**Poseable robot for our metal construction set range**

**Who and why**
- Children from 8 who like building, and parents who want a toy without batteries.
- The range has vehicles and cranes but no character. This is an unpowered metal robot that a child bolts together from loose pieces and poses by hand.
- It wields a sword in one hand and grabs with the other.

**Play**
- Thighs and shins each lean at least 15° forward and back, with the feet flat.
- From the display pose (half crouch, arms forward), each shoulder lifts through at least 150° and swings through at least 80°. Elbows bend and turn.
- The head turns all round, and the figure may be lifted by it.
- Each hand carries 20 g in any arm position without sagging.
- The display pose stands on a shelf tilted 5°.

**Limits**
- Height standing, arms down: 260 mm at most. Mass: 350 g at most.
- At least 20 rebuilds with joints that still hold.
- Indoor use, damp hands, storage in a box.
- EN 71-1.

**Fit with the range**
- Holes lie 12.7 mm apart and take M4 bolts and 4 mm shafts.
- New pieces must be useful in the vehicles and cranes too, some of which hoist with cord.
- No more than 30 kinds of piece of our own making.
- The child has one small screwdriver and one flat spanner.

**Business**
- 50,000 a year.
- Pieces for one figure: 8 euros or less at the factory gate, unassembled.
- We make toy components on our own lines and will pay for tools that the whole range can use. The works covers moulding, die casting, machining, sheet metal, wire work, woodwork and finishing. Suppliers offer forgings, rubber, springs, textiles, electronics and standard hardware.

**Design reasoning**

**1. What the joints must hold**

I budget 280 g, but load the legs with the 320 g that the pieces add up to, or 3.14 N. The worst arm is the left one stretched out level. I estimate 23 g of arm at 60 mm, and 21 g of hand and sword plus the 20 g load at 120 mm: 9.81 × (0.023 × 60 + 0.041 × 120) = 62 N mm at the shoulder. The worst leg carries the whole figure at the end of its shin's travel: 3.14 × 50.8 × sin 21.7° = 59 N mm, shared by two strips. Hands do all the moving, so each joint needs friction and no drive.

**2. Feet that stay flat**

A leg of single strips needs hip, knee and ankle set to angles that cancel, each time. I make thigh and shin each from two parallel strips, 12.7 mm apart, joined by a knee plate. The sole then stays parallel to the pelvis by itself.

The two strips meet edge to edge at the end of travel, so their width sets the range. At 11.8 mm they lean acos(11.8/12.7) = 21.7°. At 12.5 mm they would lean only 10°. All strips are therefore 11.8 mm wide.

Thighs have four holes and shins five. With straight legs the antenna tips stand at 235 mm. One more hole in each would give 260.2 mm, over the limit.

**3. Shoulders and elbows from one bracket**

A ball joint gives all directions at once. But an 8 mm ball needs 62/(0.3 × 4) = 52 N of constant squeeze, which a plastic socket loses by creep, and it serves no crane. An angle bracket with one bolt in each leg gives two axes at right angles. The same bracket also ties the frame and carries the brow: ten in all.

One leg has a slot. At the shoulders and elbows its bolt stands at the outer end, 9 mm from the corner, which leaves 2.2 mm between the two nuts for the spanner.

**4. Pivots that slip without unscrewing**

- A plain bolt and nut work loose as the limb turns.
- A nylon-insert nut, about 5 mm tall, would reach 5.8 mm in from the bracket's outer face. The other bolt's nut begins at 5.0 mm, so they collide.
- I use an M4 × 6 bolt with a captive wave washer and a nylon patch in its thread, in a thin nut. The patch locks bolt to nut, and the head slips on the washer.

Drawn flat and eased a quarter turn, the washer presses with about 100 N. With painted faces at 0.3 friction and a 3 mm mean radius, one pair of faces holds 100 × 0.3 × 3 = 90 N mm against 62. I expect a scatter of 70 to 155, to be tested. There are 24 such pivots.

**5. A torso from range pieces**

A die-cast body would be stiff but useless in a truck. I build a cage: a five-by-five-hole back plate, a double angle strip as pelvis, two more as front posts, two short ones behind, and a collar that carries a seven-hole shoulder bar. A three-hole bridge ties pelvis to back plate, so the thighs cannot drag the pelvis round. Frame bolts are drawn tight, and none passes through a posed piece.

**6. One shaft for neck, head and belly**

A head on a single bolt would lean on a washer rim 4 mm from its centre: 3 N at the antenna tips, 67 mm up, gives 50 N there. A 121 mm shaft runs instead in two punched holes 64 mm apart, where the same push gives about 3 N at the lower and 6 N at the upper. At 127 mm the shaft's bare top would stand 4.6 mm out of the face's boss; at 121 mm it ends 1.4 mm inside.

Wheels form head and belly. Each grips the shaft with two sprung jaws, 3.9 mm apart on a 4 mm shaft. Clips under the bridge and the shoulder bar carry the body when the figure is lifted by its head. The lower clip is kept from turning by a bracket, so it brakes the neck: about 9 N of grip × 2 mm = 18 N mm.

**7. Hands**

The left fist is a U bracket with an 80 mm shaft through both legs as the sword. A disc on a boss is its guard, and the same pair carries the face. The right hand has a U bracket as thumb and two two-hole strips as fingers.

The sword and the antennae are 4 mm rods, and with only a 0.4 mm chamfer their points can hurt an eye. Each point is therefore a 6 mm ball, headed from the shaft's own wire. A moulded cap would need a lock against pulling off; the ball is one piece with its shaft.

**8. Sheet and steel**

All sheet is 0.8 mm. Across a hole, a flat strip in S355 yields at 7.5 × 0.8²/6 × 355 = 284 N mm, so a pivot slips first. At 0.5 mm it would yield at 111, below the stiffest pivot. At 1.0 mm the figure gains some 45 g.

Bent pieces are DC01, which takes an inside radius of one thickness. They yield at about 160 N mm across a hole.

**Making**

- **Sheet:** 49 pieces a figure, 2.45 million a year. Laser cutting at even 0.20 euros each would cost 9.80 euros, above the whole target. They are stamped from coil, bent in the same die where needed, tumbled and powder coated. Ends and corners are round.
- **Shafts:** S235 wire, cut, chamfered, tumbled and nickel plated. The short and middle ones first get a ball headed onto one end, from about 9 mm of wire.
- **Bosses:** turned S235, cross-drilled, tapped, plated and peened into their discs.
- **Mouldings:** wheels in PP, pulleys and spacer in ABS, clips in acetal for its spring. Pulley grooves need two slides.
- **Bought:** 24 plain M4 × 6 bolts, 24 pivot bolts with washers, two M4 × 18 bolts and 48 thin nuts.
- **Cables and hoses:** none.

**Assembly by the child**

1. Bolt the backpack girders to their hat bracket, then this, the rear posts and two brackets to the back plate.
2. Add collar, shoulder bar, curved strip and front posts.
3. Push the head wheel and neck pulley on the spine and pass it down through the bar. Add its clip, then chest pulley, belly wheel and spacer from below.
4. Bolt the bridge to its brackets and the pelvis, while its rear nut can be reached. Fit this under the torso, then the hip strips and the remaining spine clips.
5. Build the legs downward.
6. Fit the face and antennae, then arms, hands and sword.

Any limb comes off with its own bolts. Clips and shafts pull out by hand.

**Check against the brief**

- **Leg lean 15°, feet flat:** met, 21.7° before paint. 15° allows strips 12.7 × cos 15° = 12.27 mm wide, which leaves 0.23 mm for paint on each edge.
- **Shoulders, from the display pose:** met. Lift is 186° left and 187° right, against 150°; swing is 93° and 116°, against 80°. Elbows bend and turn all round.
- **Head all round:** met; the neck has no stop, and the eyes pass 22 mm above the shoulder bolts.
- **Lifting by the head:** to be tested. Two clips should hold 18 N new, but perhaps only 6 N with wide bores after creep, against about 3 N.
- **20 g a hand:** to be tested; 90 N mm against 62.
- **5° shelf:** to be tested. The centre of mass is estimated 119 mm up and 17 mm ahead of the heel edge: atan(17/119) = 8°. Arms swung back reduce this.
- **260 mm:** met, 235 mm.
- **350 g:** to be tested. I budget 280 g, but a sum over the pieces comes nearer 320 g.
- **20 rebuilds:** missed. The thread patches are good for about three, then pivot bolts need replacing. An all-metal locking nut, low enough for the bracket's corner and for an M4 × 6 bolt through three sheets, must take over from the patch and be tried over 20 rebuilds; it will cost more than a plain thin nut. The model that follows doesn't have this nut, and the figure can't be released without it.
- **Damp hands, box storage:** coated and plated steel; to be tested.
- **EN 71-1:** to be tested. The antenna tips and the sword's point are 6 mm balls, and the spine ends inside the face's boss. Whether the balls are blunt enough to spare an eye is still to be judged.
- **Range fit:** met; 12.7 mm grid, M4 and 4 mm shafts, and grooved pulleys for cord. The shafts with a ball pass through a hole from their plain end only.
- **30 kinds:** met, 24.
- **Screwdriver and spanner:** reach, and the strength to turn the locking nuts, to be tried by children.
- **50,000 a year:** the stamping and moulding tools suit it, at 2.45 million sheet pieces and 14 × 50,000 = 700,000 mouldings. The machine hours are still to be worked out.
- **8 euros:** not costed. Stamped sheet, shared pieces and standard fasteners serve it, but every piece, locking nuts included, must be priced before release.

Three weak spots remain. With the feet held and the legs at their stops, an estimated 4.5 N at an elbow already bends the leg strips. Posing an arm from the elbow puts an estimated 143 N mm on the shoulder bracket, and up to 198 with the stiffest pivot, against yield at 160. Each backpack girder hangs on one bolt, so a knock can turn it.

All three must be cured before the figure is sold, and the model has none of the cures yet. The leg strips need thicker sheet, sized for a child's push at the elbow. The angle brackets need 1.0 mm, which yields at 160 × (1.0/0.8)² = 250 N mm. A second hat bracket must give each girder a second bolt. The mass then has to be summed again.

design.py (build123d, millimetres) builds the pieces and their assembly, and ends with product, the parts list, where each made piece names the folder of its shop programs. Its other words: bodies: what moves as one, the first standing still; joins: how the copies of a body hold; joints: a tree, each at 0 in the pose drawn; stops: copies that meet at the end of a range; loops: pins that close a linkage; order: each copy with the way it comes from, and how far; show: about six seconds of the product at work; yearly: how many are made in a year; spec: the ratings, loads, sizes and flows of such a product; drives: what moves each axis; tools: tool points with their payload.

FILE: design.py
"""Robot figure of a metal construction set: perforated strips, posed by hand and held by bolt friction."""

from collections import namedtuple
from math import acos, asin, cos, degrees, radians, sin, sqrt, tan

from build123d import *


# The system that all sheet pieces share
PITCH = 12.7
SHEET = 0.8
SHEET_STEEL = "structural steel S355"
BENT_STEEL = "steel DC01"  # bent pieces; skin-rolled (+C290), soft enough for tight bends along the rolling direction
WIDTH = 11.8
HOLE = 4.3  # clears M4 and the 4 mm shafts after coating
BEND_R = 0.8
TAB_HOLE = 7.5  # from the outside of a bend to the hole in its tab
TAB = TAB_HOLE + WIDTH / 2
WEB_END = 6.8  # from the last hole of a web to the outside of its tab
LONG_WEB, SHORT_WEB, U_WEB = 5, 3, 1  # holes between the two tabs
SLOT_IN, SLOT_OUT = 6, 9  # the centres of an angle bracket's slot, from its corner

# Plates and formed pieces
CURVE_HOLES, CURVE_R = 5, 35
CURVE_HALF = degrees(asin(2 * PITCH / CURVE_R))
CURVE_CENTRE = (0, sqrt(CURVE_R**2 - (2 * PITCH) ** 2))
PLATE_HOLES, PLATE_CORNER = 5, 4
PLATE = (PLATE_HOLES - 1) * PITCH + WIDTH
FOOT_WIDTH = 2 * PITCH + WIDTH  # toe to heel; on such soles the figure tips backward at 8 degrees
SOLE, SOLE_SHOULDER, SOLE_TIP, SOLE_CORNER = 27.5, 10, 13, 3
WINDOW_IN, WINDOW_OUT, WINDOW_FROM, WINDOW_SHOULDER, WINDOW_TO, WINDOW_CORNER = 5.5, 14, 3.2, 9, 20, 1
SOLE_CORNERS = [(SOLE_SHOULDER, -FOOT_WIDTH / 2), (SOLE, -SOLE_TIP / 2), (SOLE, SOLE_TIP / 2), (SOLE_SHOULDER, FOOT_WIDTH / 2)]
WINDOW_CORNERS = [(WINDOW_FROM, WINDOW_IN), (WINDOW_TO, WINDOW_IN), (WINDOW_SHOULDER, WINDOW_OUT), (WINDOW_FROM, WINDOW_OUT)]
GIRDER_HOLES, GIRDER_LEG, GIRDER_HOLE, GIRDER_SLOT, GIRDER_CORNER = 4, 12, 6.3, 6, 3
GIRDER = (GIRDER_HOLES - 1) * PITCH + WIDTH
HAT_CROWN, HAT_HEIGHT = 13.5, 11
HAT = 2 * PITCH + WIDTH
DISC_D, DISC_HOLES, DISC_BORE = 35, 8, 6.3  # the bore clears a boss's spigot after coating

# Shafts and what sits on them
SHAFT_D, SHAFT_CHAMFER = 4, 0.4
SPINE, BLADE, ANTENNA = 121, 80, 40  # the spine ends inside the face's boss
BALL_D = 6  # blunts the points of the antennae and the sword
BOSS_D, BOSS, BOSS_BORE, BOSS_SCREW, BOSS_CHAMFER = 9, 12, 4.1, 8.5, 0.4
SPIGOT_D, PEEN_D, PEEN = 6, 7.2, 0.5  # what holds a boss in its disc
WHEEL_D, WHEEL, WHEEL_CROWN, WHEEL_WALL = 36.5, 20.5, 0.8, 1.8
OUTER_EDGE, INNER_EDGE = 4, 2.5  # the tyre's shoulders, on the dished and the hollow side
DISH_D, DISH_FLOOR_D, DISH = 25, 16, 9
RIM, RIM_PROUD = 1.2, 0.5  # the bead round the dish
HUB_D, HUB_PROUD = 7.6, 1.5
HUB_BORE, HUB_LEAD = 4.1, 0.5  # clears the shaft
JAW, HUB_SLIT, SLIT_R = 5, 1, 0.4  # a slit parts the hub's end into two sprung jaws
PUSH_FIT, JAW_GRIP = 3.9, 2.5  # between the jaws, held to 0.05: a wheel slides on its shaft at 10 to 30 N
SPOKES, SPOKE, SPOKE_SUNK = 3, 1.6, 1
NOTCHES, NOTCH_ROOT_D, NOTCH_WIDTH, NOTCH = 14, 33.4, 3.4, 8  # the tread, in two staggered rows
HOLLOW_D, HOLLOW_FLOOR = 31.2, 2.5
SOCKET_D, SOCKET = 6.6, 1.5  # locates the foot of an antenna
SOCKET_CORE_D, SOCKET_CORE, SOCKET_CORE_OUT = 3, 17, 0.5  # keeps the tyre's wall even beside a socket
PULLEY, PULLEY_LIP, PULLEY_FLOOR, PULLEY_HUB_D = 6, 1.2, 1.2, 7
MEDIUM_D, MEDIUM_ROOT_D, MEDIUM_DISH_D, MEDIUM_WEB = 24, 20, 17.5, 2
SMALL_D, SMALL_ROOT_D, SMALL_DISH_D, SMALL_WEB = 14, 12, 10.8, 3
SPACER_D, SPACER = 9, 3
CLIP_D, CLIP, CLIP_WING, CLIP_WING_WIDTH, CLIP_FLARE = 7, 4, 5, 1.5, 30
CLIP_BORE, CLIP_MOUTH = 3.8, 3.1  # as moulded: the shaft springs it open
CLIP_LIP = (sqrt(CLIP_BORE**2 - CLIP_MOUTH**2) / 2, CLIP_MOUTH / 2)
WING_R = CLIP_WING_WIDTH / 2
CLIP_REACH = CLIP_LIP[0] + (CLIP_WING - 3 * WING_R) * cos(radians(CLIP_FLARE)) + WING_R * (1 - sin(radians(CLIP_FLARE)))  # to the wings' tips
DRAFT, PIN_DRAFT, ROOT_R = 1, 0.5, 0.5  # of moulded walls, of bores, and the inside corners
SPINE_TAIL, BLADE_TAIL = 1, 0.5  # beyond the last clip, which keeps it off the chamfer

# Bought fasteners: M4 low pan heads, and thin nuts to ISO 4035, which bear 3 kN where a toy screwdriver draws 0.5
THREAD, THREAD_PITCH = 4, 0.7
SHORT_BOLT, LONG_BOLT, BOLT_CHAMFER = 6, 18, 0.4
HEAD_D, HEAD, HEAD_EDGE = 7, 2, 1.5
RECESS, RECESS_WIDTH, RECESS_DEPTH, RECESS_ANGLE = 4.2, 1, 1.7, 55
NUT_FLATS, NUT_FACE_D, NUT, NUT_CHAMFER = 7, 6.8, 2, 0.4
WASHER_D, WASHER_BORE, WASHER = 8, 4.3, 0.5  # DIN 137 A
PIVOT_GAP = 0.7  # the washer's height as it is pressed; it is 1 or more when free

# The pose, in degrees
LEFT, RIGHT = 1, -1
SIDES = {LEFT: "left", RIGHT: "right"}
FRONT, MIDDLE, REAR = -1, 0, 1  # the three bolts of a hip, in pitches along Y
SHIN_LEAN, THIGH_LEAN, POST_TURN = 17, 20, 45
SHOULDER_SWING, SHOULDER_LIFT = 62, 43
ELBOW_TURN = {LEFT: -44, RIGHT: 57}
ELBOW_BEND = {LEFT: 10, RIGHT: -21}
WRIST_BEND, WRIST_ROLL, GUARD_TURN = 15, -88, 60
THUMB_BEND, UPPER_FINGER, LOWER_FINGER = -15, 71, -93

# Places that follow from the sizes
HIP_X = 2 * PITCH + WEB_END
HIP_Z = TAB_HOLE + 4 * PITCH * cos(radians(SHIN_LEAN)) + 3 * PITCH * cos(radians(THIGH_LEAN))
PELVIS_Z = HIP_Z + TAB_HOLE
BACK_Y = PITCH + TAB_HOLE
COLLAR_Z = HIP_Z + 5 * PITCH + WEB_END
BAR_Z = COLLAR_Z + SHEET
NECK_Z = BAR_Z + SHEET
SPINE_Z = PELVIS_Z - CLIP - SPINE_TAIL
BELLY_TOP = PELVIS_Z + SHEET + SPACER + WHEEL
CHEST_Z = BELLY_TOP + HUB_PROUD
HEAD_Z = NECK_Z + PULLEY + HUB_PROUD
HEAD_TOP = HEAD_Z + WHEEL
DISC_Z = 204

STANDING = (Align.CENTER, Align.CENTER, Align.MIN)
HANGING = (Align.CENTER, Align.CENTER, Align.MAX)


def bent_section(*corners):
    """The section of bent sheet in the XZ plane, about the corners of its middle line."""
    with BuildSketch(Plane.XZ) as section:
        with BuildLine():
            FilletPolyline(*corners, radius=BEND_R + SHEET / 2)
            offset(amount=SHEET / 2)
        make_face()
    return section.sketch


def tab_outline():
    """A round-ended tab with its hole, seen along X."""
    with BuildSketch(Plane.YZ) as outline:
        SlotOverall(2 * TAB, WIDTH, rotation=90)
        with Locations((0, TAB_HOLE)):
            Circle(HOLE / 2, mode=Mode.SUBTRACT)
    return outline.sketch


def make_strip(holes):
    with BuildPart() as strip:
        with BuildSketch():
            with Locations(((holes - 1) * PITCH / 2, 0)):
                SlotCenterToCenter((holes - 1) * PITCH, WIDTH)
                with GridLocations(PITCH, 0, holes, 1):
                    Circle(HOLE / 2, mode=Mode.SUBTRACT)
        extrude(amount=SHEET)
    return strip.part


def make_two_hole_strip():
    return make_strip(2)


def make_three_hole_strip():
    return make_strip(3)


def make_four_hole_strip():
    return make_strip(4)


def make_five_hole_strip():
    return make_strip(5)


def make_seven_hole_strip():
    return make_strip(7)


def make_curved_strip():
    """Five holes on an arc; the end holes lie four pitches apart on the X axis."""
    with BuildPart() as strip:
        with BuildSketch():
            with BuildLine(mode=Mode.PRIVATE) as middle:
                CenterArc(CURVE_CENTRE, CURVE_R, -90 - CURVE_HALF, 2 * CURVE_HALF)
            SlotArc(middle.wire(), WIDTH)
            with Locations(CURVE_CENTRE), PolarLocations(CURVE_R, CURVE_HOLES, -90 - CURVE_HALF, 2 * CURVE_HALF, endpoint=True):
                Circle(HOLE / 2, mode=Mode.SUBTRACT)
        extrude(amount=SHEET)
    return strip.part


def make_double_angle(holes):
    """A web of so many holes, with a tab turned up at each end."""
    half = (holes - 1) * PITCH / 2 + WEB_END
    x, z = half - SHEET / 2, SHEET / 2
    with BuildPart() as strip:
        extrude(bent_section((-x, TAB + 1), (-x, z), (x, z), (x, TAB + 1)), amount=WIDTH / 2, both=True)
        extrude(tab_outline(), amount=half, both=True, mode=Mode.INTERSECT)
        with GridLocations(PITCH, 0, holes, 1):
            Hole(HOLE / 2)
    return strip.part


def make_long_double_angle_strip():
    return make_double_angle(LONG_WEB)


def make_short_double_angle_strip():
    return make_double_angle(SHORT_WEB)


def make_u_bracket():
    return make_double_angle(U_WEB)


def make_angle_bracket():
    """The slotted leg lies along X, the leg with the round hole stands up."""
    leg, middle = SLOT_OUT + WIDTH / 2, SHEET / 2
    with BuildPart() as bracket:
        extrude(bent_section((middle, TAB + 1), (middle, middle), (leg + 1, middle)), amount=WIDTH / 2, both=True)
        extrude(tab_outline(), amount=leg, both=True, mode=Mode.INTERSECT)
        with BuildSketch():
            SlotOverall(2 * leg, WIDTH)
            with Locations(((SLOT_IN + SLOT_OUT) / 2, 0)):
                SlotCenterToCenter(SLOT_OUT - SLOT_IN, HOLE, mode=Mode.SUBTRACT)
        extrude(amount=TAB, mode=Mode.INTERSECT)
    return bracket.part


def make_hat_bracket():
    x, low, high = (HAT_CROWN - SHEET) / 2, SHEET / 2, HAT_HEIGHT - SHEET / 2
    with BuildPart() as bracket:
        extrude(bent_section((-HAT / 2, high), (-x, high), (-x, low), (x, low), (x, high), (HAT / 2, high)), amount=WIDTH / 2, both=True)
        with BuildSketch():
            SlotOverall(HAT, WIDTH)
            with GridLocations(PITCH, 0, 3, 1):
                Circle(HOLE / 2, mode=Mode.SUBTRACT)
        extrude(amount=HAT_HEIGHT, mode=Mode.INTERSECT)
        with Locations(Plane.YZ), Locations((0, HAT_HEIGHT / 2)):
            Hole(HOLE / 2)
    return bracket.part


def make_angle_girder():
    """Round holes in the leg that lies along X, slots in the one that stands up."""
    middle = SHEET / 2
    with BuildPart() as girder:
        extrude(bent_section((middle, GIRDER_LEG), (middle, middle), (GIRDER_LEG, middle)), amount=GIRDER / 2, both=True)
        with BuildSketch():
            RectangleRounded(2 * GIRDER_LEG, GIRDER, GIRDER_CORNER)
            with Locations((GIRDER_HOLE, 0)), GridLocations(0, PITCH, 1, GIRDER_HOLES):
                Circle(HOLE / 2, mode=Mode.SUBTRACT)
        extrude(amount=GIRDER_LEG, mode=Mode.INTERSECT)
        with BuildSketch(Plane.YZ):
            RectangleRounded(GIRDER, 2 * GIRDER_LEG, GIRDER_CORNER)
            with Locations((0, GIRDER_HOLE)), GridLocations(PITCH, 0, GIRDER_HOLES, 1):
                SlotOverall(GIRDER_SLOT, HOLE, rotation=90, mode=Mode.SUBTRACT)
        extrude(amount=GIRDER_LEG, mode=Mode.INTERSECT)
    return girder.part


def make_foot_plate():
    """A triangular plate with two windows, and a flange of three holes turned up."""
    middle = SHEET / 2
    with BuildPart() as foot:
        extrude(bent_section((middle, TAB + 1), (middle, middle), (SOLE + 1, middle)), amount=FOOT_WIDTH / 2, both=True)
        with BuildSketch():
            with BuildLine():
                rim = FilletPolyline((0, -FOOT_WIDTH / 2), *SOLE_CORNERS, (0, FOOT_WIDTH / 2), radius=SOLE_CORNER)
                Line(rim @ 1, rim @ 0)
            make_face()
            with BuildLine():
                FilletPolyline(*WINDOW_CORNERS, radius=WINDOW_CORNER, close=True)
            window = make_face(mode=Mode.SUBTRACT)
            mirror(window, Plane.XZ, mode=Mode.SUBTRACT)
            with Locations((TAB_HOLE, 0), (TAB_HOLE + PITCH, 0)):
                Circle(HOLE / 2, mode=Mode.SUBTRACT)
        extrude(amount=TAB, mode=Mode.INTERSECT)
        with BuildSketch(Plane.YZ):
            RectangleRounded(FOOT_WIDTH, 2 * TAB, WIDTH / 2)
            with Locations((0, TAB_HOLE)), GridLocations(PITCH, 0, 3, 1):
                Circle(HOLE / 2, mode=Mode.SUBTRACT)
        extrude(amount=SOLE, mode=Mode.INTERSECT)
    return foot.part


def make_square_plate():
    with BuildPart() as plate:
        with BuildSketch():
            RectangleRounded(PLATE, PLATE, PLATE_CORNER)
            with GridLocations(PITCH, PITCH, PLATE_HOLES, PLATE_HOLES):
                Circle(HOLE / 2, mode=Mode.SUBTRACT)
        extrude(amount=SHEET)
    return plate.part


def make_disc():
    with BuildPart() as disc:
        with BuildSketch():
            Circle(DISC_D / 2)
            Circle(DISC_BORE / 2, mode=Mode.SUBTRACT)
            with PolarLocations(PITCH, DISC_HOLES):
                Circle(HOLE / 2, mode=Mode.SUBTRACT)
        extrude(amount=SHEET)
    return disc.part


def make_boss():
    """Stands on its disc at z = 0; the spigot below is peened over the disc. Tapped M4 right across."""
    with BuildPart() as boss:
        Cylinder(BOSS_D / 2, BOSS, align=STANDING)
        chamfer(boss.edges().sort_by(Axis.Z)[-1], BOSS_CHAMFER)
        Cylinder(SPIGOT_D / 2, SHEET, align=HANGING)
        with Locations((0, 0, -SHEET)):
            Cylinder(PEEN_D / 2, PEEN, align=HANGING)
        Hole(BOSS_BORE / 2)
        with Locations(Plane.YZ), Locations((0, BOSS_SCREW)):
            Hole(THREAD / 2)
    return boss.part


def make_shaft(length, ball=False):
    """The length includes the ball, which is headed onto the upper end."""
    stem = length - BALL_D / 2 if ball else length
    with BuildPart() as shaft:
        Cylinder(SHAFT_D / 2, stem, align=STANDING)
        chamfer(shaft.edges().filter_by(GeomType.CIRCLE), SHAFT_CHAMFER)
        if ball:
            with Locations((0, 0, stem)):
                Sphere(BALL_D / 2)
    return shaft.part


def make_long_shaft():
    return make_shaft(SPINE)


def make_middle_shaft():
    return make_shaft(BLADE, ball=True)


def make_short_shaft():
    return make_shaft(ANTENNA, ball=True)


def make_wheel():
    """The dished side lies at z = 0. The hollow side has the hub's jaws, and two pin sockets one pitch from the middle."""
    radius, slope, pin_slope = WHEEL_D / 2, tan(radians(DRAFT)), tan(radians(PIN_DRAFT))
    shoulder, hub, web = radius - WHEEL_CROWN, HUB_D / 2, DISH + WHEEL_WALL
    cone = (DISH_D - DISH_FLOOR_D) / 2 / DISH
    behind = DISH_D / 2 + WHEEL_WALL * sqrt(1 + cone**2)
    with BuildPart() as wheel:
        with BuildSketch(Plane.XZ) as tyre:
            with BuildLine():
                Polyline((shoulder, 0), (hub, 0), (hub - HUB_PROUD * slope, -HUB_PROUD), (0, -HUB_PROUD), (0, WHEEL), (shoulder, WHEEL))
                ThreePointArc((shoulder, 0), (radius, WHEEL / 2), (shoulder, WHEEL))
            make_face()
            fillet(tyre.vertices().group_by(Axis.Y)[-1].sort_by(Axis.X)[-1], INNER_EDGE)
            fillet(tyre.vertices().group_by(Axis.Y)[1].sort_by(Axis.X)[-1], OUTER_EDGE)
        revolve(axis=Axis.Z)
        with BuildSketch(Plane.XZ), Locations(((DISH_D + RIM) / 2, 0)):
            Trapezoid(RIM, RIM_PROUD, 60, rotation=180, align=(Align.CENTER, Align.MIN))
        revolve(axis=Axis.Z)
        for z, way, stagger in ((0, 1, 0), (WHEEL, -1, 180 / NOTCHES)):
            with BuildSketch(Plane.XY.offset(z)):
                with PolarLocations(NOTCH_ROOT_D / 2, NOTCHES, stagger):
                    Rectangle(NOTCH_WIDTH, NOTCH_WIDTH, align=(Align.MIN, Align.CENTER))
            extrude(amount=NOTCH, dir=(0, 0, way), taper=2 * DRAFT, mode=Mode.SUBTRACT)
        with BuildPart(mode=Mode.SUBTRACT):  # the dish, less its spokes
            with BuildSketch(Plane.XZ) as dish:
                Polygon((hub, 0), (DISH_D / 2, 0), (DISH_FLOOR_D / 2, DISH), (hub + DISH * slope, DISH), align=None)
                fillet(dish.vertices().group_by(Axis.Y)[-1], 2 * ROOT_R)
            revolve(axis=Axis.Z)
            for place in PolarLocations(hub / 2, SPOKES, 90):
                with BuildSketch(Plane(place * Pos(0, 0, SPOKE_SUNK))):
                    Rectangle(radius, SPOKE, align=(Align.MIN, Align.CENTER))
                extrude(amount=DISH, taper=-DRAFT, mode=Mode.SUBTRACT)
        with BuildPart(mode=Mode.SUBTRACT):  # the hollow, less its sockets
            with BuildSketch(Plane.XZ) as hollow:
                Polygon(
                    (hub, WHEEL),
                    (hub + (WHEEL - web) * slope, web),
                    (behind - web * cone, web),
                    (behind - HOLLOW_FLOOR * cone, HOLLOW_FLOOR),
                    (HOLLOW_D / 2 - (WHEEL - HOLLOW_FLOOR) * slope, HOLLOW_FLOOR),
                    (HOLLOW_D / 2, WHEEL),
                    align=None,
                )
                fillet(hollow.vertices().filter_by_position(Axis.Y, 0, web + 1), ROOT_R)
            revolve(axis=Axis.Z)
            with PolarLocations(PITCH, 2):
                Cone(SOCKET_D / 2 + WHEEL * slope, SOCKET_D / 2, WHEEL, align=STANDING, mode=Mode.SUBTRACT)
        with Locations((0, 0, WHEEL)), PolarLocations(PITCH, 2):
            Cylinder(HOLE / 2, SOCKET, align=HANGING, mode=Mode.SUBTRACT)
        with Locations((0, 0, WHEEL)), PolarLocations(PITCH + SOCKET_CORE_OUT, 2):
            Cone(SOCKET_CORE_D / 2 - SOCKET_CORE * slope, SOCKET_CORE_D / 2, SOCKET_CORE, align=HANGING, mode=Mode.SUBTRACT)
        bore, grip, jaws = HUB_BORE / 2, PUSH_FIT / 2, WHEEL - HUB_LEAD - JAW_GRIP
        mouth = bore + (jaws + HUB_PROUD - 2 * HUB_LEAD) * pin_slope
        with BuildSketch(Plane.XZ):  # the bore grips between the jaws only, and leads in from both ends
            Polygon(
                (0, -HUB_PROUD),
                (mouth + HUB_LEAD / 2, -HUB_PROUD),
                (mouth, HUB_LEAD - HUB_PROUD),
                (bore, jaws - HUB_LEAD),
                (grip, jaws),
                (grip, jaws + JAW_GRIP),
                (grip + HUB_LEAD / 2, WHEEL),
                (0, WHEEL),
                align=None,
            )
        revolve(axis=Axis.Z, mode=Mode.SUBTRACT)
        with BuildSketch(Plane.YZ) as slit:
            with Locations((0, WHEEL)):
                Trapezoid(HUB_SLIT + 2 * JAW * slope, JAW, 90 - DRAFT, rotation=180, align=(Align.CENTER, Align.MIN))
            fillet(slit.vertices().group_by(Axis.Y)[0], SLIT_R)
        extrude(amount=hub + HUB_SLIT, both=True, mode=Mode.SUBTRACT)
    return wheel.part


def make_pulley(diameter, root, dish, web):
    """A V-groove between two lips, and a dished face on each side."""
    middle, depth = PULLEY / 2, (PULLEY - web) / 2
    lean = depth * tan(radians(3 * DRAFT))
    with BuildPart() as pulley:
        with BuildSketch(Plane.XZ) as half:
            Polygon(
                (HOLE / 2, 0),
                (PULLEY_HUB_D / 2, 0),
                (PULLEY_HUB_D / 2 + lean, depth),
                (dish / 2 - lean, depth),
                (dish / 2, 0),
                (diameter / 2, 0),
                (diameter / 2, PULLEY_LIP),
                (root / 2, middle - PULLEY_FLOOR / 2),
                (root / 2, middle),
                (HOLE / 2, middle),
                align=None,
            )
            corners = half.vertices().filter_by_position(Axis.Y, 0, middle, inclusive=(False, False))
            fillet(corners.filter_by(lambda corner: corner.X < diameter / 2 - ROOT_R), ROOT_R)
        revolve(axis=Axis.Z)
        mirror(about=Plane.XY.offset(middle))
    return pulley.part


def make_medium_pulley():
    return make_pulley(MEDIUM_D, MEDIUM_ROOT_D, MEDIUM_DISH_D, MEDIUM_WEB)


def make_small_pulley():
    return make_pulley(SMALL_D, SMALL_ROOT_D, SMALL_DISH_D, SMALL_WEB)


def make_spacer():
    with BuildPart() as spacer:
        Cone(SPACER_D / 2, SPACER_D / 2 - SPACER * tan(radians(DRAFT)), SPACER, align=STANDING)
        Hole(HOLE / 2)
    return spacer.part


def make_clip():
    """A split ring that grips a shaft. Its two wings flare toward +X and lead it on from the side."""
    with BuildPart() as clip:
        with BuildSketch():
            Circle(CLIP_D / 2)
            with Locations((CLIP_LIP[0], 0)):
                Rectangle(CLIP_D, CLIP_D, align=(Align.MIN, Align.CENTER), mode=Mode.SUBTRACT)
            with Locations(Location(CLIP_LIP, CLIP_FLARE)), Locations((CLIP_WING / 2 - CLIP_WING_WIDTH, WING_R)):
                SlotOverall(CLIP_WING, CLIP_WING_WIDTH)
            split(bisect_by=Plane.ZX)
            mirror(about=Plane.ZX)
            Circle(CLIP_BORE / 2, mode=Mode.SUBTRACT)
        extrude(amount=CLIP)
    return clip.part


def make_bolt(length):
    with BuildPart() as bolt:
        Cylinder(HEAD_D / 2, HEAD, align=STANDING)
        fillet(bolt.edges().sort_by(Axis.Z)[-1], HEAD_EDGE)
        Cylinder(THREAD / 2, length, align=HANGING)
        chamfer(bolt.edges().sort_by(Axis.Z)[0], BOLT_CHAMFER)
        for plane in (Plane.XZ, Plane.YZ):
            with BuildSketch(plane), Locations((0, HEAD)):
                Trapezoid(RECESS, RECESS_DEPTH, RECESS_ANGLE, rotation=180, align=(Align.CENTER, Align.MIN))
            extrude(amount=RECESS_WIDTH / 2, both=True, mode=Mode.SUBTRACT)
    return bolt.part


def make_nut():
    with BuildPart() as nut:
        with BuildSketch():
            RegularPolygon(NUT_FLATS / 2, 6, major_radius=False)
        extrude(amount=NUT)
        inner = NUT_FACE_D / 2
        outer = inner + NUT_CHAMFER / tan(radians(30))
        with BuildSketch(Plane.XZ):
            Polygon((THREAD / 2, 0), (inner, 0), (outer, NUT_CHAMFER), (outer, NUT - NUT_CHAMFER), (inner, NUT), (THREAD / 2, NUT), align=None)
        revolve(axis=Axis.Z, mode=Mode.INTERSECT)
    return nut.part


def make_wave_washer():
    """As it is pressed: its rim stands on the sheet, and its crown bears under the bolt's head."""
    radius, bow = WASHER_D / 2, PIVOT_GAP - WASHER
    curve = (radius**2 + bow**2) / (2 * bow)
    with BuildPart() as washer:
        with BuildSketch(Plane.XZ), Locations((0, bow - curve)):
            Circle(curve + WASHER)
            Circle(curve, mode=Mode.SUBTRACT)
        extrude(amount=WASHER_D, both=True)
        Cylinder(radius, WASHER_D, mode=Mode.INTERSECT)
        Hole(WASHER_BORE / 2)
    return washer.part


# Frames. A frame at a hole has Z along the bolt and X along the strip.
UP, DOWN, FORWARD, BACKWARD = (0, 0, 1), (0, 0, -1), (0, -1, 0), (0, 1, 0)
FLIP = Rot(0, 180, 0)


def facing(origin, normal, along):
    return Location(Plane(origin, x_dir=along, z_dir=normal))


def turned(angle):
    return Rot(0, 0, angle)


def hole(strip, number=0, sheets=0):
    """A strip's hole, counted from 0, so many sheets above the strip's underside."""
    return strip * Pos(number * PITCH, 0, sheets * SHEET)


TAB_FACE = facing((0, 0, TAB_HOLE), (-1, 0, 0), UP)  # the outside of a bracket's tab, at its hole


def bracket_under(strip, angle):
    """An angle bracket whose slot is bolted under the last hole of a five-hole strip."""
    return hole(strip, 4) * turned(angle) * FLIP * Pos(-SLOT_OUT, 0, 0)

# Legs: two parallelograms each, so that the soles stay parallel to the pelvis
LEG_STRIPS = [(s, c) for s in SIDES for c in (FRONT, MIDDLE)]
hip = {(s, c): facing((s * HIP_X, c * PITCH, HIP_Z), (s, 0, 0), DOWN) for s in SIDES for c in (FRONT, MIDDLE, REAR)}
thigh = {(s, c): hip[s, c] * turned(-s * THIGH_LEAN) for s, c in LEG_STRIPS}
knee = {(s, c): hole(thigh[s, c], 3, 1) * turned(s * THIGH_LEAN) for s, c in LEG_STRIPS}
shin = {(s, c): knee[s, c] * turned(s * SHIN_LEAN) for s, c in LEG_STRIPS}
ankle = {(s, c): hole(shin[s, c], 4, 1) * turned(-s * SHIN_LEAN) for s, c in LEG_STRIPS}
hip_strip = {s: hole(hip[s, FRONT], 0, 1) * turned(s * 90) for s in SIDES}
knee_plate = {s: hole(knee[s, FRONT], 0, 1) * turned(s * 90) for s in SIDES}
foot = {s: hole(ankle[s, FRONT], 0, 1) * turned(180) * TAB_FACE.inverse() for s in SIDES}

# Torso
pelvis = Pos(0, -PITCH, PELVIS_Z) * FLIP
bridge = Pos(0, -PITCH, PELVIS_Z) * turned(90)  # spans from the pelvis strip to a bracket on the back; its middle hole is the spine's lower bearing
back = facing((0, BACK_Y, HIP_Z + 2 * PITCH), BACKWARD, (1, 0, 0))
back_hole = {(column, row): Pos(column * PITCH, 0, row * PITCH) * back for column in range(-2, 3) for row in range(-2, 3)}
back_bracket = {s: facing((s * (HIP_X + SHEET), BACK_Y, HIP_Z), FORWARD, (-s, 0, 0)) for s in SIDES}
bridge_bracket = facing((0, BACK_Y, PELVIS_Z), DOWN, FORWARD)
brake_bracket = facing((0, CLIP_REACH, PELVIS_Z - SHEET), DOWN, BACKWARD)  # set in its slot so that its tab meets a clip's wings
rear_post = {s: facing(back_hole[2 * s, 2].position, FORWARD, UP) for s in SIDES}
post_foot = {s: Pos(s * 2 * PITCH, -PITCH, PELVIS_Z) * turned(s * POST_TURN) for s in SIDES}
front_post = {s: post_foot[s] * facing((0, -TAB_HOLE, HIP_X), BACKWARD, UP) for s in SIDES}
collar = {s: Pos(s * 2 * PITCH, -PITCH, COLLAR_Z) * turned(90) for s in SIDES}  # ties front post, shoulder bar and rear post
hat = hole(back_hole[0, 1], 0, 1)
girder = {s: facing((s * (PITCH + GIRDER_HOLE), BACK_Y + SHEET + HAT_HEIGHT, HIP_Z + 2.5 * PITCH), BACKWARD, (-s, 0, 0)) for s in SIDES}

# Head
brow_bracket = facing((0, -PITCH - SLOT_OUT, DISC_Z), DOWN, BACKWARD)
brow = brow_bracket * TAB_FACE * turned(90) * Pos(-PITCH, 0, 0)
eyes = [hole(brow, number, 1) for number in (0, 2)]
head_boss = Pos(0, 0, DISC_Z + SHEET) * turned(90)

# Arms: an angle bracket at shoulder and elbow gives each two axes. The bolt in its slot stands at the outer end, which
# leaves room for the spanner on both nuts.
swing = {s: Pos(s * 3 * PITCH, 0, NECK_Z + SHEET) * turned(-90 - s * (90 - SHOULDER_SWING)) for s in SIDES}
shoulder = {s: swing[s] * Rot(180, 0, 0) * Pos(-SLOT_OUT, 0, 0) for s in SIDES}
upper_arm = {s: shoulder[s] * TAB_FACE * turned(-s * SHOULDER_LIFT) for s in SIDES}
elbow = {s: bracket_under(upper_arm[s], ELBOW_TURN[s]) for s in SIDES}
forearm = {s: elbow[s] * TAB_FACE * turned(ELBOW_BEND[s]) for s in SIDES}
wrist = bracket_under(forearm[LEFT], WRIST_BEND)
fist = wrist * TAB_FACE * turned(WRIST_ROLL)
sword = fist * facing((0, 0, TAB_HOLE), (1, 0, 0), UP)  # the middle of the grip, Z toward the point
guard_boss = sword * Pos(0, 0, WEB_END + BOSS) * turned(GUARD_TURN + 180) * FLIP
thumb = hole(forearm[RIGHT], 3) * turned(THUMB_BEND) * TAB_FACE.inverse() * Pos(WEB_END, 0, 0)  # a plain U bracket
lower_finger = hole(forearm[RIGHT], 4, 1) * turned(LOWER_FINGER)
upper_finger = hole(forearm[RIGHT], 4, 2) * turned(UPPER_FINGER)

# Clips, each with its mouth toward its own +X. Those under the bridge and the shoulder bar carry the figure when it is
# lifted by its head. The lowest is also the neck's brake: its wings lie against the brake bracket and keep it still, so
# that the spine turns in its grip, at about 18 N mm when new and 9 once the acetal has crept.
SPINE_CLIPS = (SPINE_Z + SPINE_TAIL, CHEST_Z + PULLEY, BAR_Z - CLIP)
clips = [Pos(0, 0, z) * turned(90) for z in SPINE_CLIPS]
clips += [Pos(s * PITCH, 0, DISC_Z - CLIP) * turned(90 + s * 90) for s in SIDES]  # hold the antennae in their sockets
clips += [sword * Pos(0, 0, z) * turned(180) for z in (-WEB_END - CLIP, WEB_END - SHEET - CLIP)]

# Bolts with nuts: the body that they belong to, the face on the head's side, the sheets that they clamp.
# The frame's bolts are drawn tight, and none of them passes through a piece that is posed.
Bolted = namedtuple("Bolted", "body face sheets")
FIXED = {
    "hat": Bolted("torso", hole(hat, 0, 1), 2),
    "bridge bracket": Bolted("torso", hole(back_hole[0, -2], 0, 1), 2),
    "bridge front": Bolted("torso", hole(bridge, 0, 1), 2),
    "bridge rear": Bolted("torso", hole(bridge, 2, 1), 3),
    "brow bracket": Bolted("head", Pos(0, -PITCH, DISC_Z + SHEET), 2),
    "brow": Bolted("head", hole(brow, 1, 1), 2),
}
# A pivot's washer presses its sheets together with about 100 N, also as their paint wears. The patch locks bolt and
# nut to each other, so that the head slips on the washer and the setting stays however far the limb is turned.
PIVOTS = {
    "wrist bend": Bolted("wrist", hole(forearm[LEFT], 4, 1), 2),
    "wrist roll": Bolted("wrist", hole(fist, 0, 1), 2),  # set before the sword goes in
    "thumb": Bolted("right forearm", hole(forearm[RIGHT], 3, 1), 2),
    "fingers": Bolted("right forearm", hole(upper_finger, 0, 1), 3),
}
for s, side in SIDES.items():
    FIXED |= {
        f"{side} girder": Bolted("torso", hat * Pos(s * PITCH, 0, HAT_HEIGHT + SHEET), 2),
        f"{side} rear post": Bolted("torso", hole(back_hole[2 * s, 2], 0, 1), 2),
        f"{side} back bracket": Bolted("torso", hole(back_hole[2 * s, -2], 0, 1), 2),
        f"{side} hip strip": Bolted("torso", hole(hip[s, REAR], 0, 2), 2),
        f"{side} front post": Bolted("torso", hole(post_foot[s], 0, -1) * FLIP, 2),
        f"{side} collar front": Bolted("torso", hole(collar[s], 0, 2), 3),
        f"{side} collar middle": Bolted("torso", hole(collar[s], 1, 2), 2),
        f"{side} collar rear": Bolted("torso", hole(collar[s], 2, 1), 2),
    }
    PIVOTS |= {
        f"{side} shoulder swing": Bolted(f"{side} shoulder", swing[s], 2),
        f"{side} shoulder lift": Bolted(f"{side} shoulder", hole(upper_arm[s], 0, 1), 2),
        f"{side} elbow turn": Bolted(f"{side} elbow", hole(upper_arm[s], 4, 1), 2),
        f"{side} elbow bend": Bolted(f"{side} elbow", hole(forearm[s], 0, 1), 2),
    }
    for c, row, hip_sheets in ((FRONT, "front", 3), (MIDDLE, "rear", 2)):
        PIVOTS |= {
            f"{side} {row} hip": Bolted("torso", hole(hip[s, c], 0, 2), hip_sheets),
            f"{side} {row} knee": Bolted(f"{side} {row} thigh", hole(knee[s, c], 0, 2), 3),
            f"{side} {row} ankle": Bolted(f"{side} foot", hole(ankle[s, c], 0, 1), 2),
        }
BOLTED = FIXED | PIVOTS

SET_SCREW = facing((SHAFT_D / 2 + SHORT_BOLT, 0, BOSS_SCREW), (1, 0, 0), UP)

if __name__ == "__main__":
    strip_2, strip_3, strip_4, strip_5 = make_two_hole_strip(), make_three_hole_strip(), make_four_hole_strip(), make_five_hole_strip()
    long_angle, short_angle = make_long_double_angle_strip(), make_short_double_angle_strip()
    angle_bracket, u_bracket, foot_plate, angle_girder = make_angle_bracket(), make_u_bracket(), make_foot_plate(), make_angle_girder()
    disc, boss, short_shaft, clip = make_disc(), make_boss(), make_short_shaft(), make_clip()
    wheel, medium_pulley, small_pulley = make_wheel(), make_medium_pulley(), make_small_pulley()
    short_bolt, pivot_bolt, long_bolt = make_bolt(SHORT_BOLT), make_bolt(SHORT_BOLT), make_bolt(LONG_BOLT)
    nut, wave_washer = make_nut(), make_wave_washer()
    assembly = Compound(children=[
        # legs
        foot[LEFT] * foot_plate,  # Foot plate-1
        foot[RIGHT] * foot_plate,  # Foot plate-2
        shin[LEFT, FRONT] * strip_5,  # Five-hole strip-1
        shin[LEFT, MIDDLE] * strip_5,  # Five-hole strip-2
        shin[RIGHT, FRONT] * strip_5,  # Five-hole strip-3
        shin[RIGHT, MIDDLE] * strip_5,  # Five-hole strip-4
        knee_plate[LEFT] * strip_2,  # Two-hole strip-1
        knee_plate[RIGHT] * strip_2,  # Two-hole strip-2
        thigh[LEFT, FRONT] * strip_4,  # Four-hole strip-1
        thigh[LEFT, MIDDLE] * strip_4,  # Four-hole strip-2
        thigh[RIGHT, FRONT] * strip_4,  # Four-hole strip-3
        thigh[RIGHT, MIDDLE] * strip_4,  # Four-hole strip-4
        # torso
        hip_strip[LEFT] * strip_3,  # Three-hole strip-1
        hip_strip[RIGHT] * strip_3,  # Three-hole strip-2
        pelvis * long_angle,  # Long double angle strip-1
        front_post[LEFT] * long_angle,  # Long double angle strip-2
        front_post[RIGHT] * long_angle,  # Long double angle strip-3
        back * make_square_plate(),  # Square plate-1
        back_bracket[LEFT] * angle_bracket,  # Angle bracket-1
        back_bracket[RIGHT] * angle_bracket,  # Angle bracket-2
        rear_post[LEFT] * short_angle,  # Short double angle strip-1
        rear_post[RIGHT] * short_angle,  # Short double angle strip-2
        hat * make_hat_bracket(),  # Hat bracket-1
        girder[LEFT] * angle_girder,  # Angle girder-1
        girder[RIGHT] * angle_girder,  # Angle girder-2
        collar[LEFT] * strip_3,  # Three-hole strip-3
        collar[RIGHT] * strip_3,  # Three-hole strip-4
        Pos(0, -PITCH, COLLAR_Z - SHEET) * make_curved_strip(),  # Curved strip-1
        Pos(-3 * PITCH, 0, BAR_Z) * make_seven_hole_strip(),  # Seven-hole strip-1
        # spine and head
        Pos(0, 0, SPINE_Z) * make_long_shaft(),  # Long shaft-1
        hole(bridge, 1, 1) * make_spacer(),  # Spacer-1
        Pos(0, 0, BELLY_TOP) * FLIP * wheel,  # Wheel-1
        Pos(0, 0, CHEST_Z) * medium_pulley,  # Medium pulley-1
        Pos(0, 0, NECK_Z) * medium_pulley,  # Medium pulley-2
        Pos(0, 0, HEAD_Z) * wheel,  # Wheel-2
        hole(head_boss, 0, -1) * disc,  # Disc-1
        head_boss * boss,  # Boss-1
        *[Pos(s * PITCH, 0, HEAD_TOP - SOCKET) * short_shaft for s in SIDES],  # Short shaft
        brow_bracket * angle_bracket,  # Angle bracket-3
        brow * strip_3,  # Three-hole strip-5
        *[eye * small_pulley for eye in eyes],  # Small pulley
        # arms
        shoulder[LEFT] * angle_bracket,  # Angle bracket-4
        shoulder[RIGHT] * angle_bracket,  # Angle bracket-5
        upper_arm[LEFT] * strip_5,  # Five-hole strip-5
        upper_arm[RIGHT] * strip_5,  # Five-hole strip-6
        elbow[LEFT] * angle_bracket,  # Angle bracket-6
        elbow[RIGHT] * angle_bracket,  # Angle bracket-7
        forearm[LEFT] * strip_5,  # Five-hole strip-7
        forearm[RIGHT] * strip_5,  # Five-hole strip-8
        # left hand with the sword
        wrist * angle_bracket,  # Angle bracket-8
        fist * u_bracket,  # U bracket-1
        sword * Pos(0, 0, -WEB_END - CLIP - BLADE_TAIL) * make_middle_shaft(),  # Middle shaft-1
        hole(guard_boss, 0, -1) * disc,  # Disc-2
        guard_boss * boss,  # Boss-2
        # right hand
        thumb * u_bracket,  # U bracket-2
        lower_finger * strip_2,  # Two-hole strip-3
        upper_finger * strip_2,  # Two-hole strip-4
        # the spine's lower bearing and brake
        bridge * strip_3,  # Three-hole strip-6
        bridge_bracket * angle_bracket,  # Angle bracket-9
        brake_bracket * angle_bracket,  # Angle bracket-10
        # fasteners
        *[place * clip for place in clips],  # Clip
        *[b.face * short_bolt for b in FIXED.values()],  # Short bolt
        *[place * SET_SCREW * short_bolt for place in (head_boss, guard_boss)],  # Short bolt
        *[b.face * Pos(0, 0, PIVOT_GAP) * pivot_bolt for b in PIVOTS.values()],  # Pivot bolt
        *[b.face * wave_washer for b in PIVOTS.values()],  # Wave washer
        *[eye * Pos(0, 0, PULLEY) * long_bolt for eye in eyes],  # Long bolt
        *[hole(b.face, 0, -b.sheets) * FLIP * nut for b in BOLTED.values()],  # Nut
        *[hole(eye, 0, -1) * FLIP * nut for eye in eyes],  # Nut
    ])


# Copies by the part that they play
FOOT = {LEFT: "Foot plate-1", RIGHT: "Foot plate-2"}
SHIN = {key: f"Five-hole strip-{n}" for n, key in enumerate(LEG_STRIPS, 1)}
THIGH = {key: f"Four-hole strip-{n}" for n, key in enumerate(LEG_STRIPS, 1)}
KNEE = {LEFT: "Two-hole strip-1", RIGHT: "Two-hole strip-2"}
HIP = {LEFT: "Three-hole strip-1", RIGHT: "Three-hole strip-2"}
SHOULDER = {LEFT: "Angle bracket-4", RIGHT: "Angle bracket-5"}
UPPER_ARM = {LEFT: "Five-hole strip-5", RIGHT: "Five-hole strip-6"}
ELBOW = {LEFT: "Angle bracket-6", RIGHT: "Angle bracket-7"}
FOREARM = {LEFT: "Five-hole strip-7", RIGHT: "Five-hole strip-8"}
BAR, WRIST, FIST, THUMB = "Seven-hole strip-1", "Angle bracket-8", "U bracket-1", "U bracket-2"
FINGERS = ["Two-hole strip-3", "Two-hole strip-4"]
BRIDGE = "Three-hole strip-6"
BOLT_AT = {name: f"{piece}-{n}" for piece, places in (("Short bolt", FIXED), ("Pivot bolt", PIVOTS)) for n, name in enumerate(places, 1)}
NUT_AT = {name: f"Nut-{n}" for n, name in enumerate(BOLTED, 1)}
WASHER_AT = {name: f"Wave washer-{n}" for n, name in enumerate(PIVOTS, 1)}
HEAD_SCREW, GUARD_SCREW = (f"Short bolt-{len(FIXED) + n}" for n in (1, 2))
EYE_NUTS = [f"Nut-{len(BOLTED) + n}" for n in (1, 2)]


def copies(piece, *numbers):
    return [f"{piece}-{n}" for n in numbers]


bodies = {
    "left foot": [FOOT[LEFT]],
    "torso": [
        "Square plate-1", "Hat bracket-1", "Curved strip-1", BAR, BRIDGE, "Spacer-1", "Clip-1", "Medium pulley-2",
        *copies("Three-hole strip", 1, 2, 3, 4), *copies("Long double angle strip", 1, 2, 3),
        *copies("Short double angle strip", 1, 2), *copies("Angle bracket", 1, 2, 9, 10), *copies("Angle girder", 1, 2),
    ],
    "head": [
        "Long shaft-1", "Medium pulley-1", "Disc-1", "Boss-1", HEAD_SCREW, "Angle bracket-3", "Three-hole strip-5", *EYE_NUTS,
        *copies("Wheel", 1, 2), *copies("Short shaft", 1, 2), *copies("Small pulley", 1, 2), *copies("Long bolt", 1, 2), *copies("Clip", 2, 3, 4, 5),
    ],
    "wrist": [WRIST],
    "fist": [FIST, "Middle shaft-1", "Disc-2", "Boss-2", GUARD_SCREW, *copies("Clip", 6, 7)],
    "thumb": [THUMB],
    "lower finger": [FINGERS[0]],
    "upper finger": [FINGERS[1]],
}
for s, side in SIDES.items():
    bodies |= {
        f"{side} foot": [FOOT[s]],
        f"{side} front shin": [SHIN[s, FRONT]],
        f"{side} rear shin": [SHIN[s, MIDDLE]],
        f"{side} knee plate": [KNEE[s]],
        f"{side} front thigh": [THIGH[s, FRONT]],
        f"{side} rear thigh": [THIGH[s, MIDDLE]],
        f"{side} shoulder": [SHOULDER[s]],
        f"{side} upper arm": [UPPER_ARM[s]],
        f"{side} elbow": [ELBOW[s]],
        f"{side} forearm": [FOREARM[s]],
    }
for name, bolted in BOLTED.items():
    bodies[bolted.body] += [BOLT_AT[name], NUT_AT[name]]
for name, bolted in PIVOTS.items():
    bodies[bolted.body].append(WASHER_AT[name])

# Each range runs from the pose to where two pieces meet. The other leg hinges follow through the
# parallelograms; the neck, all four elbow pivots and the wrist roll go all round.
LEAN_LIMIT = degrees(acos(WIDTH / PITCH))  # the two strips of a thigh or shin meet edge to edge


def edge_to_edge(strips, s, lean):
    return {way * LEAN_LIMIT + lean: [strips[s, FRONT], strips[s, MIDDLE]] for way in (-1, 1)}


ENDS = {
    "left ankle": edge_to_edge(SHIN, LEFT, -SHIN_LEAN),
    "left knee": edge_to_edge(THIGH, LEFT, THIGH_LEAN),
    "left hip": edge_to_edge(THIGH, LEFT, -THIGH_LEAN),
    "right hip": edge_to_edge(THIGH, RIGHT, -THIGH_LEAN),
    "right knee": edge_to_edge(SHIN, RIGHT, SHIN_LEAN),
    "left shoulder swing": {-59.5: ["Disc-2", "Long double angle strip-3"], 34: [SHOULDER[LEFT], "Three-hole strip-3"]},
    "left shoulder lift": {-148.5: [FOREARM[LEFT], "Short shaft-1"], 38: [FOREARM[LEFT], BOLT_AT["left front hip"]]},
    "right shoulder swing": {-34: [SHOULDER[RIGHT], "Three-hole strip-4"], 82: [THUMB, "Wheel-1"]},
    "right shoulder lift": {-38.5: [FOREARM[RIGHT], THIGH[RIGHT, FRONT]], 149: [FOREARM[RIGHT], "Short shaft-2"]},
    "wrist bend": {-90.5: ["Disc-2", FOREARM[LEFT]], 168: [GUARD_SCREW, FOREARM[LEFT]]},
    "thumb": {-120: [THUMB, NUT_AT["fingers"]], 147: [THUMB, NUT_AT["fingers"]]},
    "lower finger": {-35.5: [FINGERS[0], WASHER_AT["thumb"]], 221.5: [FINGERS[0], WASHER_AT["thumb"]]},
    "upper finger": {-203: [FINGERS[1], BOLT_AT["thumb"]], 61: [FINGERS[1], BOLT_AT["thumb"]]},
}


def hinge(name, on, moves, frame, clamped, **more):
    """A pivot on one bolt, or on the spine. It keeps its setting by the friction of the two pieces that are pressed together."""
    joint = {"name": name, "type": "hinge", "on": on, "moves": moves, "at": frame.position, "axis": frame.z_axis.direction, "holds_by": clamped, **more}
    if name in ENDS:
        joint["range"] = list(ENDS[name])
    return joint


def leg_hinge(name, on, moves, frame, clamped, **more):
    """The figure is picked up to move one leg alone."""
    return hinge(name, on, moves, frame, clamped, lifted=True, **more)


def pin(first, second, frame):
    return {"between": [first, second], "at": frame.position, "axis": frame.z_axis.direction}


joints = [
    # up the left leg
    leg_hinge("left ankle", "left foot", "left front shin", ankle[LEFT, FRONT], [FOOT[LEFT], SHIN[LEFT, FRONT]], after={"left hip": 0}),
    leg_hinge("left rear ankle", "left foot", "left rear shin", ankle[LEFT, MIDDLE], [FOOT[LEFT], SHIN[LEFT, MIDDLE]]),
    leg_hinge("left knee", "left front shin", "left front thigh", knee[LEFT, FRONT], [SHIN[LEFT, FRONT], THIGH[LEFT, FRONT]], after={"left ankle": 0}),
    leg_hinge("left rear knee", "left rear shin", "left rear thigh", knee[LEFT, MIDDLE], [SHIN[LEFT, MIDDLE], THIGH[LEFT, MIDDLE]]),
    leg_hinge("left knee plate", "left front thigh", "left knee plate", knee[LEFT, FRONT], [SHIN[LEFT, FRONT], KNEE[LEFT]]),
    leg_hinge("left hip", "left front thigh", "torso", hip[LEFT, FRONT], [HIP[LEFT], THIGH[LEFT, FRONT]], after={"left ankle": 0}),
    # down the right leg
    leg_hinge("right hip", "torso", "right front thigh", hip[RIGHT, FRONT], [HIP[RIGHT], THIGH[RIGHT, FRONT]], after={"right ankle": 0}),
    leg_hinge("right rear hip", "torso", "right rear thigh", hip[RIGHT, MIDDLE], [HIP[RIGHT], THIGH[RIGHT, MIDDLE]]),
    leg_hinge("right knee", "right front thigh", "right front shin", knee[RIGHT, FRONT], [SHIN[RIGHT, FRONT], THIGH[RIGHT, FRONT]], after={"right hip": 0}),
    leg_hinge("right rear knee", "right rear thigh", "right rear shin", knee[RIGHT, MIDDLE], [SHIN[RIGHT, MIDDLE], THIGH[RIGHT, MIDDLE]]),
    leg_hinge("right knee plate", "right front thigh", "right knee plate", knee[RIGHT, FRONT], [SHIN[RIGHT, FRONT], KNEE[RIGHT]]),
    leg_hinge("right ankle", "right front shin", "right foot", ankle[RIGHT, FRONT], [FOOT[RIGHT], SHIN[RIGHT, FRONT]]),
    hinge("neck", "torso", "head", Pos(0, 0, NECK_Z), ["Clip-1", "Long shaft-1"]),
]
for s, side in SIDES.items():
    joints += [
        hinge(f"{side} shoulder swing", "torso", f"{side} shoulder", swing[s], [BAR, SHOULDER[s]]),
        hinge(f"{side} shoulder lift", f"{side} shoulder", f"{side} upper arm", upper_arm[s], [SHOULDER[s], UPPER_ARM[s]]),
        hinge(f"{side} elbow turn", f"{side} upper arm", f"{side} elbow", hole(upper_arm[s], 4), [UPPER_ARM[s], ELBOW[s]]),
        hinge(f"{side} elbow bend", f"{side} elbow", f"{side} forearm", forearm[s], [ELBOW[s], FOREARM[s]]),
    ]
joints += [
    hinge("wrist bend", "left forearm", "wrist", hole(forearm[LEFT], 4), [FOREARM[LEFT], WRIST]),
    hinge("wrist roll", "wrist", "fist", fist, [WRIST, FIST]),
    hinge("thumb", "right forearm", "thumb", hole(forearm[RIGHT], 3), [FOREARM[RIGHT], THUMB]),
    hinge("lower finger", "right forearm", "lower finger", lower_finger, [FOREARM[RIGHT], FINGERS[0]]),
    hinge("upper finger", "right forearm", "upper finger", upper_finger, FINGERS),
]
loops = [
    pin("left rear thigh", "left knee plate", knee[LEFT, MIDDLE]),
    pin("left rear thigh", "torso", hip[LEFT, MIDDLE]),
    pin("right rear thigh", "right knee plate", knee[RIGHT, MIDDLE]),
    pin("right rear shin", "right foot", ankle[RIGHT, MIDDLE]),
]


def put(*names, way=UP, travel=30):
    return {"put": list(names), "from": way, "travel": travel}


def out_of(frame):
    return frame.z_axis.direction


def put_round(name, *moves):
    """A piece that goes round a corner; the moves lead from its place outward."""
    return {"put": [name], "path": [Vector(way) * travel for way, travel in moves]}


def bolt_step(name):
    washer = [WASHER_AT[name]] if name in PIVOTS else []
    return put(BOLT_AT[name], *washer, way=out_of(BOLTED[name].face), travel=8)


def bolt_up(name):
    """The bolt goes in first and holds the sheets in line; the nut follows from behind."""
    return [bolt_step(name), put(NUT_AT[name], way=-out_of(BOLTED[name].face), travel=5)]


def bolt_into_nut(name, way):
    """Where a corner leaves no room behind the bolt, the nut is slid in from the side first."""
    return [put(NUT_AT[name], way=way), bolt_step(name)]


def each_side(piece, numbers, place, way):
    """The left and the right copy, each bolted on before the next is taken up."""
    return [step for side, name in zip(SIDES.values(), copies(piece, *numbers)) for step in (put(name, way=way), *bolt_up(f"{side} {place}"))]


def leg_steps(s, side):
    outside = (s, 0, 0)
    return [
        put(THIGH[s, FRONT], way=FORWARD),
        *bolt_up(f"{side} front hip"),
        put(THIGH[s, MIDDLE], way=thigh[s, MIDDLE].x_axis.direction),
        *bolt_up(f"{side} rear hip"),
        put(SHIN[s, FRONT], way=outside),
        put(KNEE[s], way=outside),
        *bolt_up(f"{side} front knee"),
        put(SHIN[s, MIDDLE], way=BACKWARD),
        *bolt_up(f"{side} rear knee"),
        put(FOOT[s], way=outside),
        *bolt_up(f"{side} front ankle"),
        *bolt_up(f"{side} rear ankle"),
    ]


def beside_post(s):
    return out_of(post_foot[s] * Rot(0, -s * 90, 0))


def post_steps(s, side, post):
    name = f"{side} collar front"
    return [put(post, way=-out_of(front_post[s])), bolt_step(name), put_round(NUT_AT[name], (DOWN, SHORT_BOLT), (beside_post(s), 30))]


def arm_steps(s, side):
    return [
        put(SHOULDER[s]),
        *bolt_up(f"{side} shoulder swing"),
        put(UPPER_ARM[s], way=out_of(upper_arm[s])),
        *bolt_into_nut(f"{side} shoulder lift", DOWN),
        put(ELBOW[s], way=-out_of(upper_arm[s]), travel=10),
        *bolt_up(f"{side} elbow turn"),
        put(FOREARM[s], way=out_of(forearm[s])),
        *bolt_into_nut(f"{side} elbow bend", out_of(elbow[s])),
    ]


# The set is built by hand, and each piece is bolted on as soon as the sheets on its bolt are together.
order = [
    # backpack and back
    {"put": ["Hat bracket-1"]},
    *each_side("Angle girder", (1, 2), "girder", BACKWARD),
    put("Square plate-1", way=FORWARD),
    *bolt_up("hat"),
    *each_side("Short double angle strip", (1, 2), "rear post", FORWARD),
    *each_side("Angle bracket", (1, 2), "back bracket", FORWARD),
    # collar and front posts
    *each_side("Three-hole strip", (3, 4), "collar rear", UP),
    put(BAR),
    *bolt_up("left collar middle"),
    *bolt_up("right collar middle"),
    put("Curved strip-1", way=FORWARD),
    *post_steps(LEFT, "left", "Long double angle strip-2"),
    *post_steps(RIGHT, "right", "Long double angle strip-3"),
    # spine: the wheels are pushed on against the hand that holds it, before the pelvis closes the torso
    {"group": "spine", "steps": [{"put": ["Long shaft-1"]}, put("Wheel-2", travel=60), put("Medium pulley-2", way=DOWN, travel=80)]},
    put("@spine", travel=80),
    put_round("Clip-3", (FORWARD, 8), (DOWN, CLIP), (FORWARD, 30)),
    put("Medium pulley-1", way=DOWN, travel=50),
    put("Wheel-1", way=DOWN, travel=45),
    put("Spacer-1", way=DOWN),
    # pelvis and legs
    {"group": "pelvis", "steps": [
        {"put": [BRIDGE]},
        put("Angle bracket-9", way=DOWN),
        put("Angle bracket-10", way=DOWN),
        *bolt_up("bridge rear"),
        put("Long double angle strip-1", way=DOWN),
        *bolt_up("bridge front"),
    ]},
    put("@pelvis", way=DOWN),
    *bolt_into_nut("bridge bracket", DOWN),
    *[step for s, side in SIDES.items() for step in bolt_into_nut(f"{side} front post", beside_post(s))],
    *[step for s, side in SIDES.items() for step in (put(HIP[s], way=(s, 0, 0)), *bolt_into_nut(f"{side} hip strip", DOWN))],
    put("Clip-1", way=DOWN, travel=20),  # over the spine's chamfered end
    put("Clip-2", way=FORWARD),
    *leg_steps(LEFT, "left"),
    *leg_steps(RIGHT, "right"),
    # head
    {"group": "face", "steps": [
        {"put": ["Disc-1"]},
        put("Boss-1"),
        put("Angle bracket-3", way=DOWN),
        *bolt_up("brow bracket"),
        put("Three-hole strip-5", way=FORWARD),
        *bolt_into_nut("brow", DOWN),
        *[
            step for n, eye_nut in enumerate(EYE_NUTS, 1)
            for step in (put(f"Small pulley-{n}", way=FORWARD), put(f"Long bolt-{n}", way=FORWARD), put(eye_nut, way=BACKWARD, travel=15))
        ],
    ]},
    put("@face", travel=40),
    put(HEAD_SCREW, way=BACKWARD),
    put("Short shaft-1", "Short shaft-2"),
    put("Clip-4", way=(LEFT, 0, 0)),
    put("Clip-5", way=(RIGHT, 0, 0)),
    # arms and hands
    *arm_steps(LEFT, "left"),
    *arm_steps(RIGHT, "right"),
    put(THUMB, way=-out_of(forearm[RIGHT])),
    *bolt_up("thumb"),
    put(FINGERS[0], way=out_of(lower_finger)),
    put(FINGERS[1], way=out_of(upper_finger)),
    *bolt_up("fingers"),
    put(WRIST, way=-out_of(forearm[LEFT]), travel=10),
    *bolt_up("wrist bend"),
    put(FIST, way=out_of(fist)),
    *bolt_into_nut("wrist roll", out_of(wrist)),
    {"group": "sword", "steps": [
        {"put": ["Disc-2"]},
        put("Boss-2", way=out_of(guard_boss)),
        put("Middle shaft-1", way=out_of(sword), travel=40),
        put(GUARD_SCREW, way=out_of(guard_boss * SET_SCREW)),
    ]},
    put("@sword", way=out_of(sword)),
    put("Clip-6", "Clip-7", way=sword.x_axis.direction),
]


def legs(ankles, hips):
    """Both legs alike, so that both soles stay on the floor."""
    return {"left ankle": ankles, "left hip": hips, "right hip": hips, "right knee": -ankles - hips}


acts = [
    legs(-SHIN_LEAN, -THIGH_LEAN) | {"neck": 50, "left shoulder swing": 20, "right shoulder swing": -20},
    {"neck": -50, "left shoulder lift": -60, "left elbow turn": 40, "left elbow bend": -50, "wrist roll": 20, "right shoulder lift": 80, "right elbow bend": 40},
    {"neck": 0, "left shoulder lift": -20, "left elbow turn": 0, "wrist bend": 50, "right elbow turn": -40, "upper finger": -70, "lower finger": 80, "thumb": 40},
    legs(1, 0) | {"left shoulder swing": -20, "left elbow bend": -20, "wrist roll": -20, "right shoulder swing": 20, "right shoulder lift": 10, "right elbow turn": 0},
]
acts.append({name: 0 for act in acts for name in act})
show = [{"move": act, "seconds": 1.3} for act in acts]

HAND_LOAD = 0.02
GREY, BLUE, RED = "#b4b9c0 paint", "#3449a6 paint", "#e62e30 paint"


def made(name, material, finish):
    return {name: {"folder": name.lower().replace("-", "_").replace(" ", "_"), "material": material, "finish": finish}}


def bought_bolt(length, extras=""):
    thread = {"male": True, "d": THREAD, "pitch": THREAD_PITCH, "from": [0, 0, 0], "to": [0, 0, -length]}
    return {"bought": f"M4x{length} cross-recessed low pan head screw{extras}", "material": "cold-heading steel C10C", "finish": "zinc steel", "threads": [thread]}


pieces = {"Short bolt": bought_bolt(SHORT_BOLT), "Long bolt": bought_bolt(LONG_BOLT), "Nut": {"bought": "ISO4035 M4"}}
pieces["Pivot bolt"] = bought_bolt(SHORT_BOLT, " with DIN 267-28 nylon locking patch and captive DIN137 A wave washer")
pieces["Wave washer"] = {"bought": pieces["Pivot bolt"]["bought"], "material": "spring steel", "finish": "zinc steel"}
for name in ("Two-hole strip", "Three-hole strip", "Four-hole strip", "Five-hole strip", "Seven-hole strip", "Curved strip"):
    pieces |= made(name, SHEET_STEEL, GREY)
for name in ("Long double angle strip", "Short double angle strip", "Angle bracket", "U bracket", "Hat bracket", "Foot plate"):
    pieces |= made(name, BENT_STEEL, GREY)
pieces |= made("Square plate", SHEET_STEEL, BLUE) | made("Angle girder", BENT_STEEL, RED) | made("Disc", SHEET_STEEL, RED)
for name in ("Long shaft", "Middle shaft", "Short shaft", "Boss"):
    pieces |= made(name, "mild steel S235", "nickel")
pieces |= made("Wheel", "PP", "#333335 plastic") | made("Medium pulley", "ABS", "#404044 plastic") | made("Small pulley", "ABS", "#a4a6a8 plastic")
pieces |= made("Spacer", "ABS", "#404044 plastic") | made("Clip", "acetal (POM)", "#b8bab8 plastic")
pieces["Boss"] |= {"set": True, "threads": [{"male": False, "d": THREAD, "pitch": THREAD_PITCH, "from": [BOSS_D / 2, 0, BOSS_SCREW], "to": [-BOSS_D / 2, 0, BOSS_SCREW]}]}
pieces["Clip"]["flexible"] = True

product = {
    "name": "Construction set robot figure",
    "yearly": 50000,
    "pieces": pieces,
    "bodies": bodies,
    "joins": [
        ["Boss-1", "Disc-1", "stake"],
        ["Boss-2", "Disc-2", "stake"],
        *[[name, "Long shaft-1", "press"] for name in copies("Wheel", 1, 2)],
        # Clip-1 grips the spine like these, but the spine turns in it: it is the neck's brake
        # a clip snaps on from the side; along its plain shaft it has no catch and holds by grip alone
        *[[name, "Long shaft-1", "snap"] for name in copies("Clip", 2, 3)],
        *[[name, antenna, "snap"] for name, antenna in zip(copies("Clip", 4, 5), copies("Short shaft", 1, 2))],
        *[[name, "Middle shaft-1", "snap"] for name in copies("Clip", 6, 7)],
    ],
    "joints": joints,
    "stops": [{"joint": name, "at": at, "between": pair} for name, ends in ENDS.items() for at, pair in ends.items()],
    "loops": loops,
    "order": order,
    "show": show,
    "drives": [],  # unpowered: every axis is posed by hand
    "tools": [{"on": hand, "at": (frame * Pos(0, 0, TAB_HOLE)).position, "payload_kg": HAND_LOAD} for hand, frame in ((FIST, fist), (THUMB, thumb))],
    "spec": {"grams": 280},
}
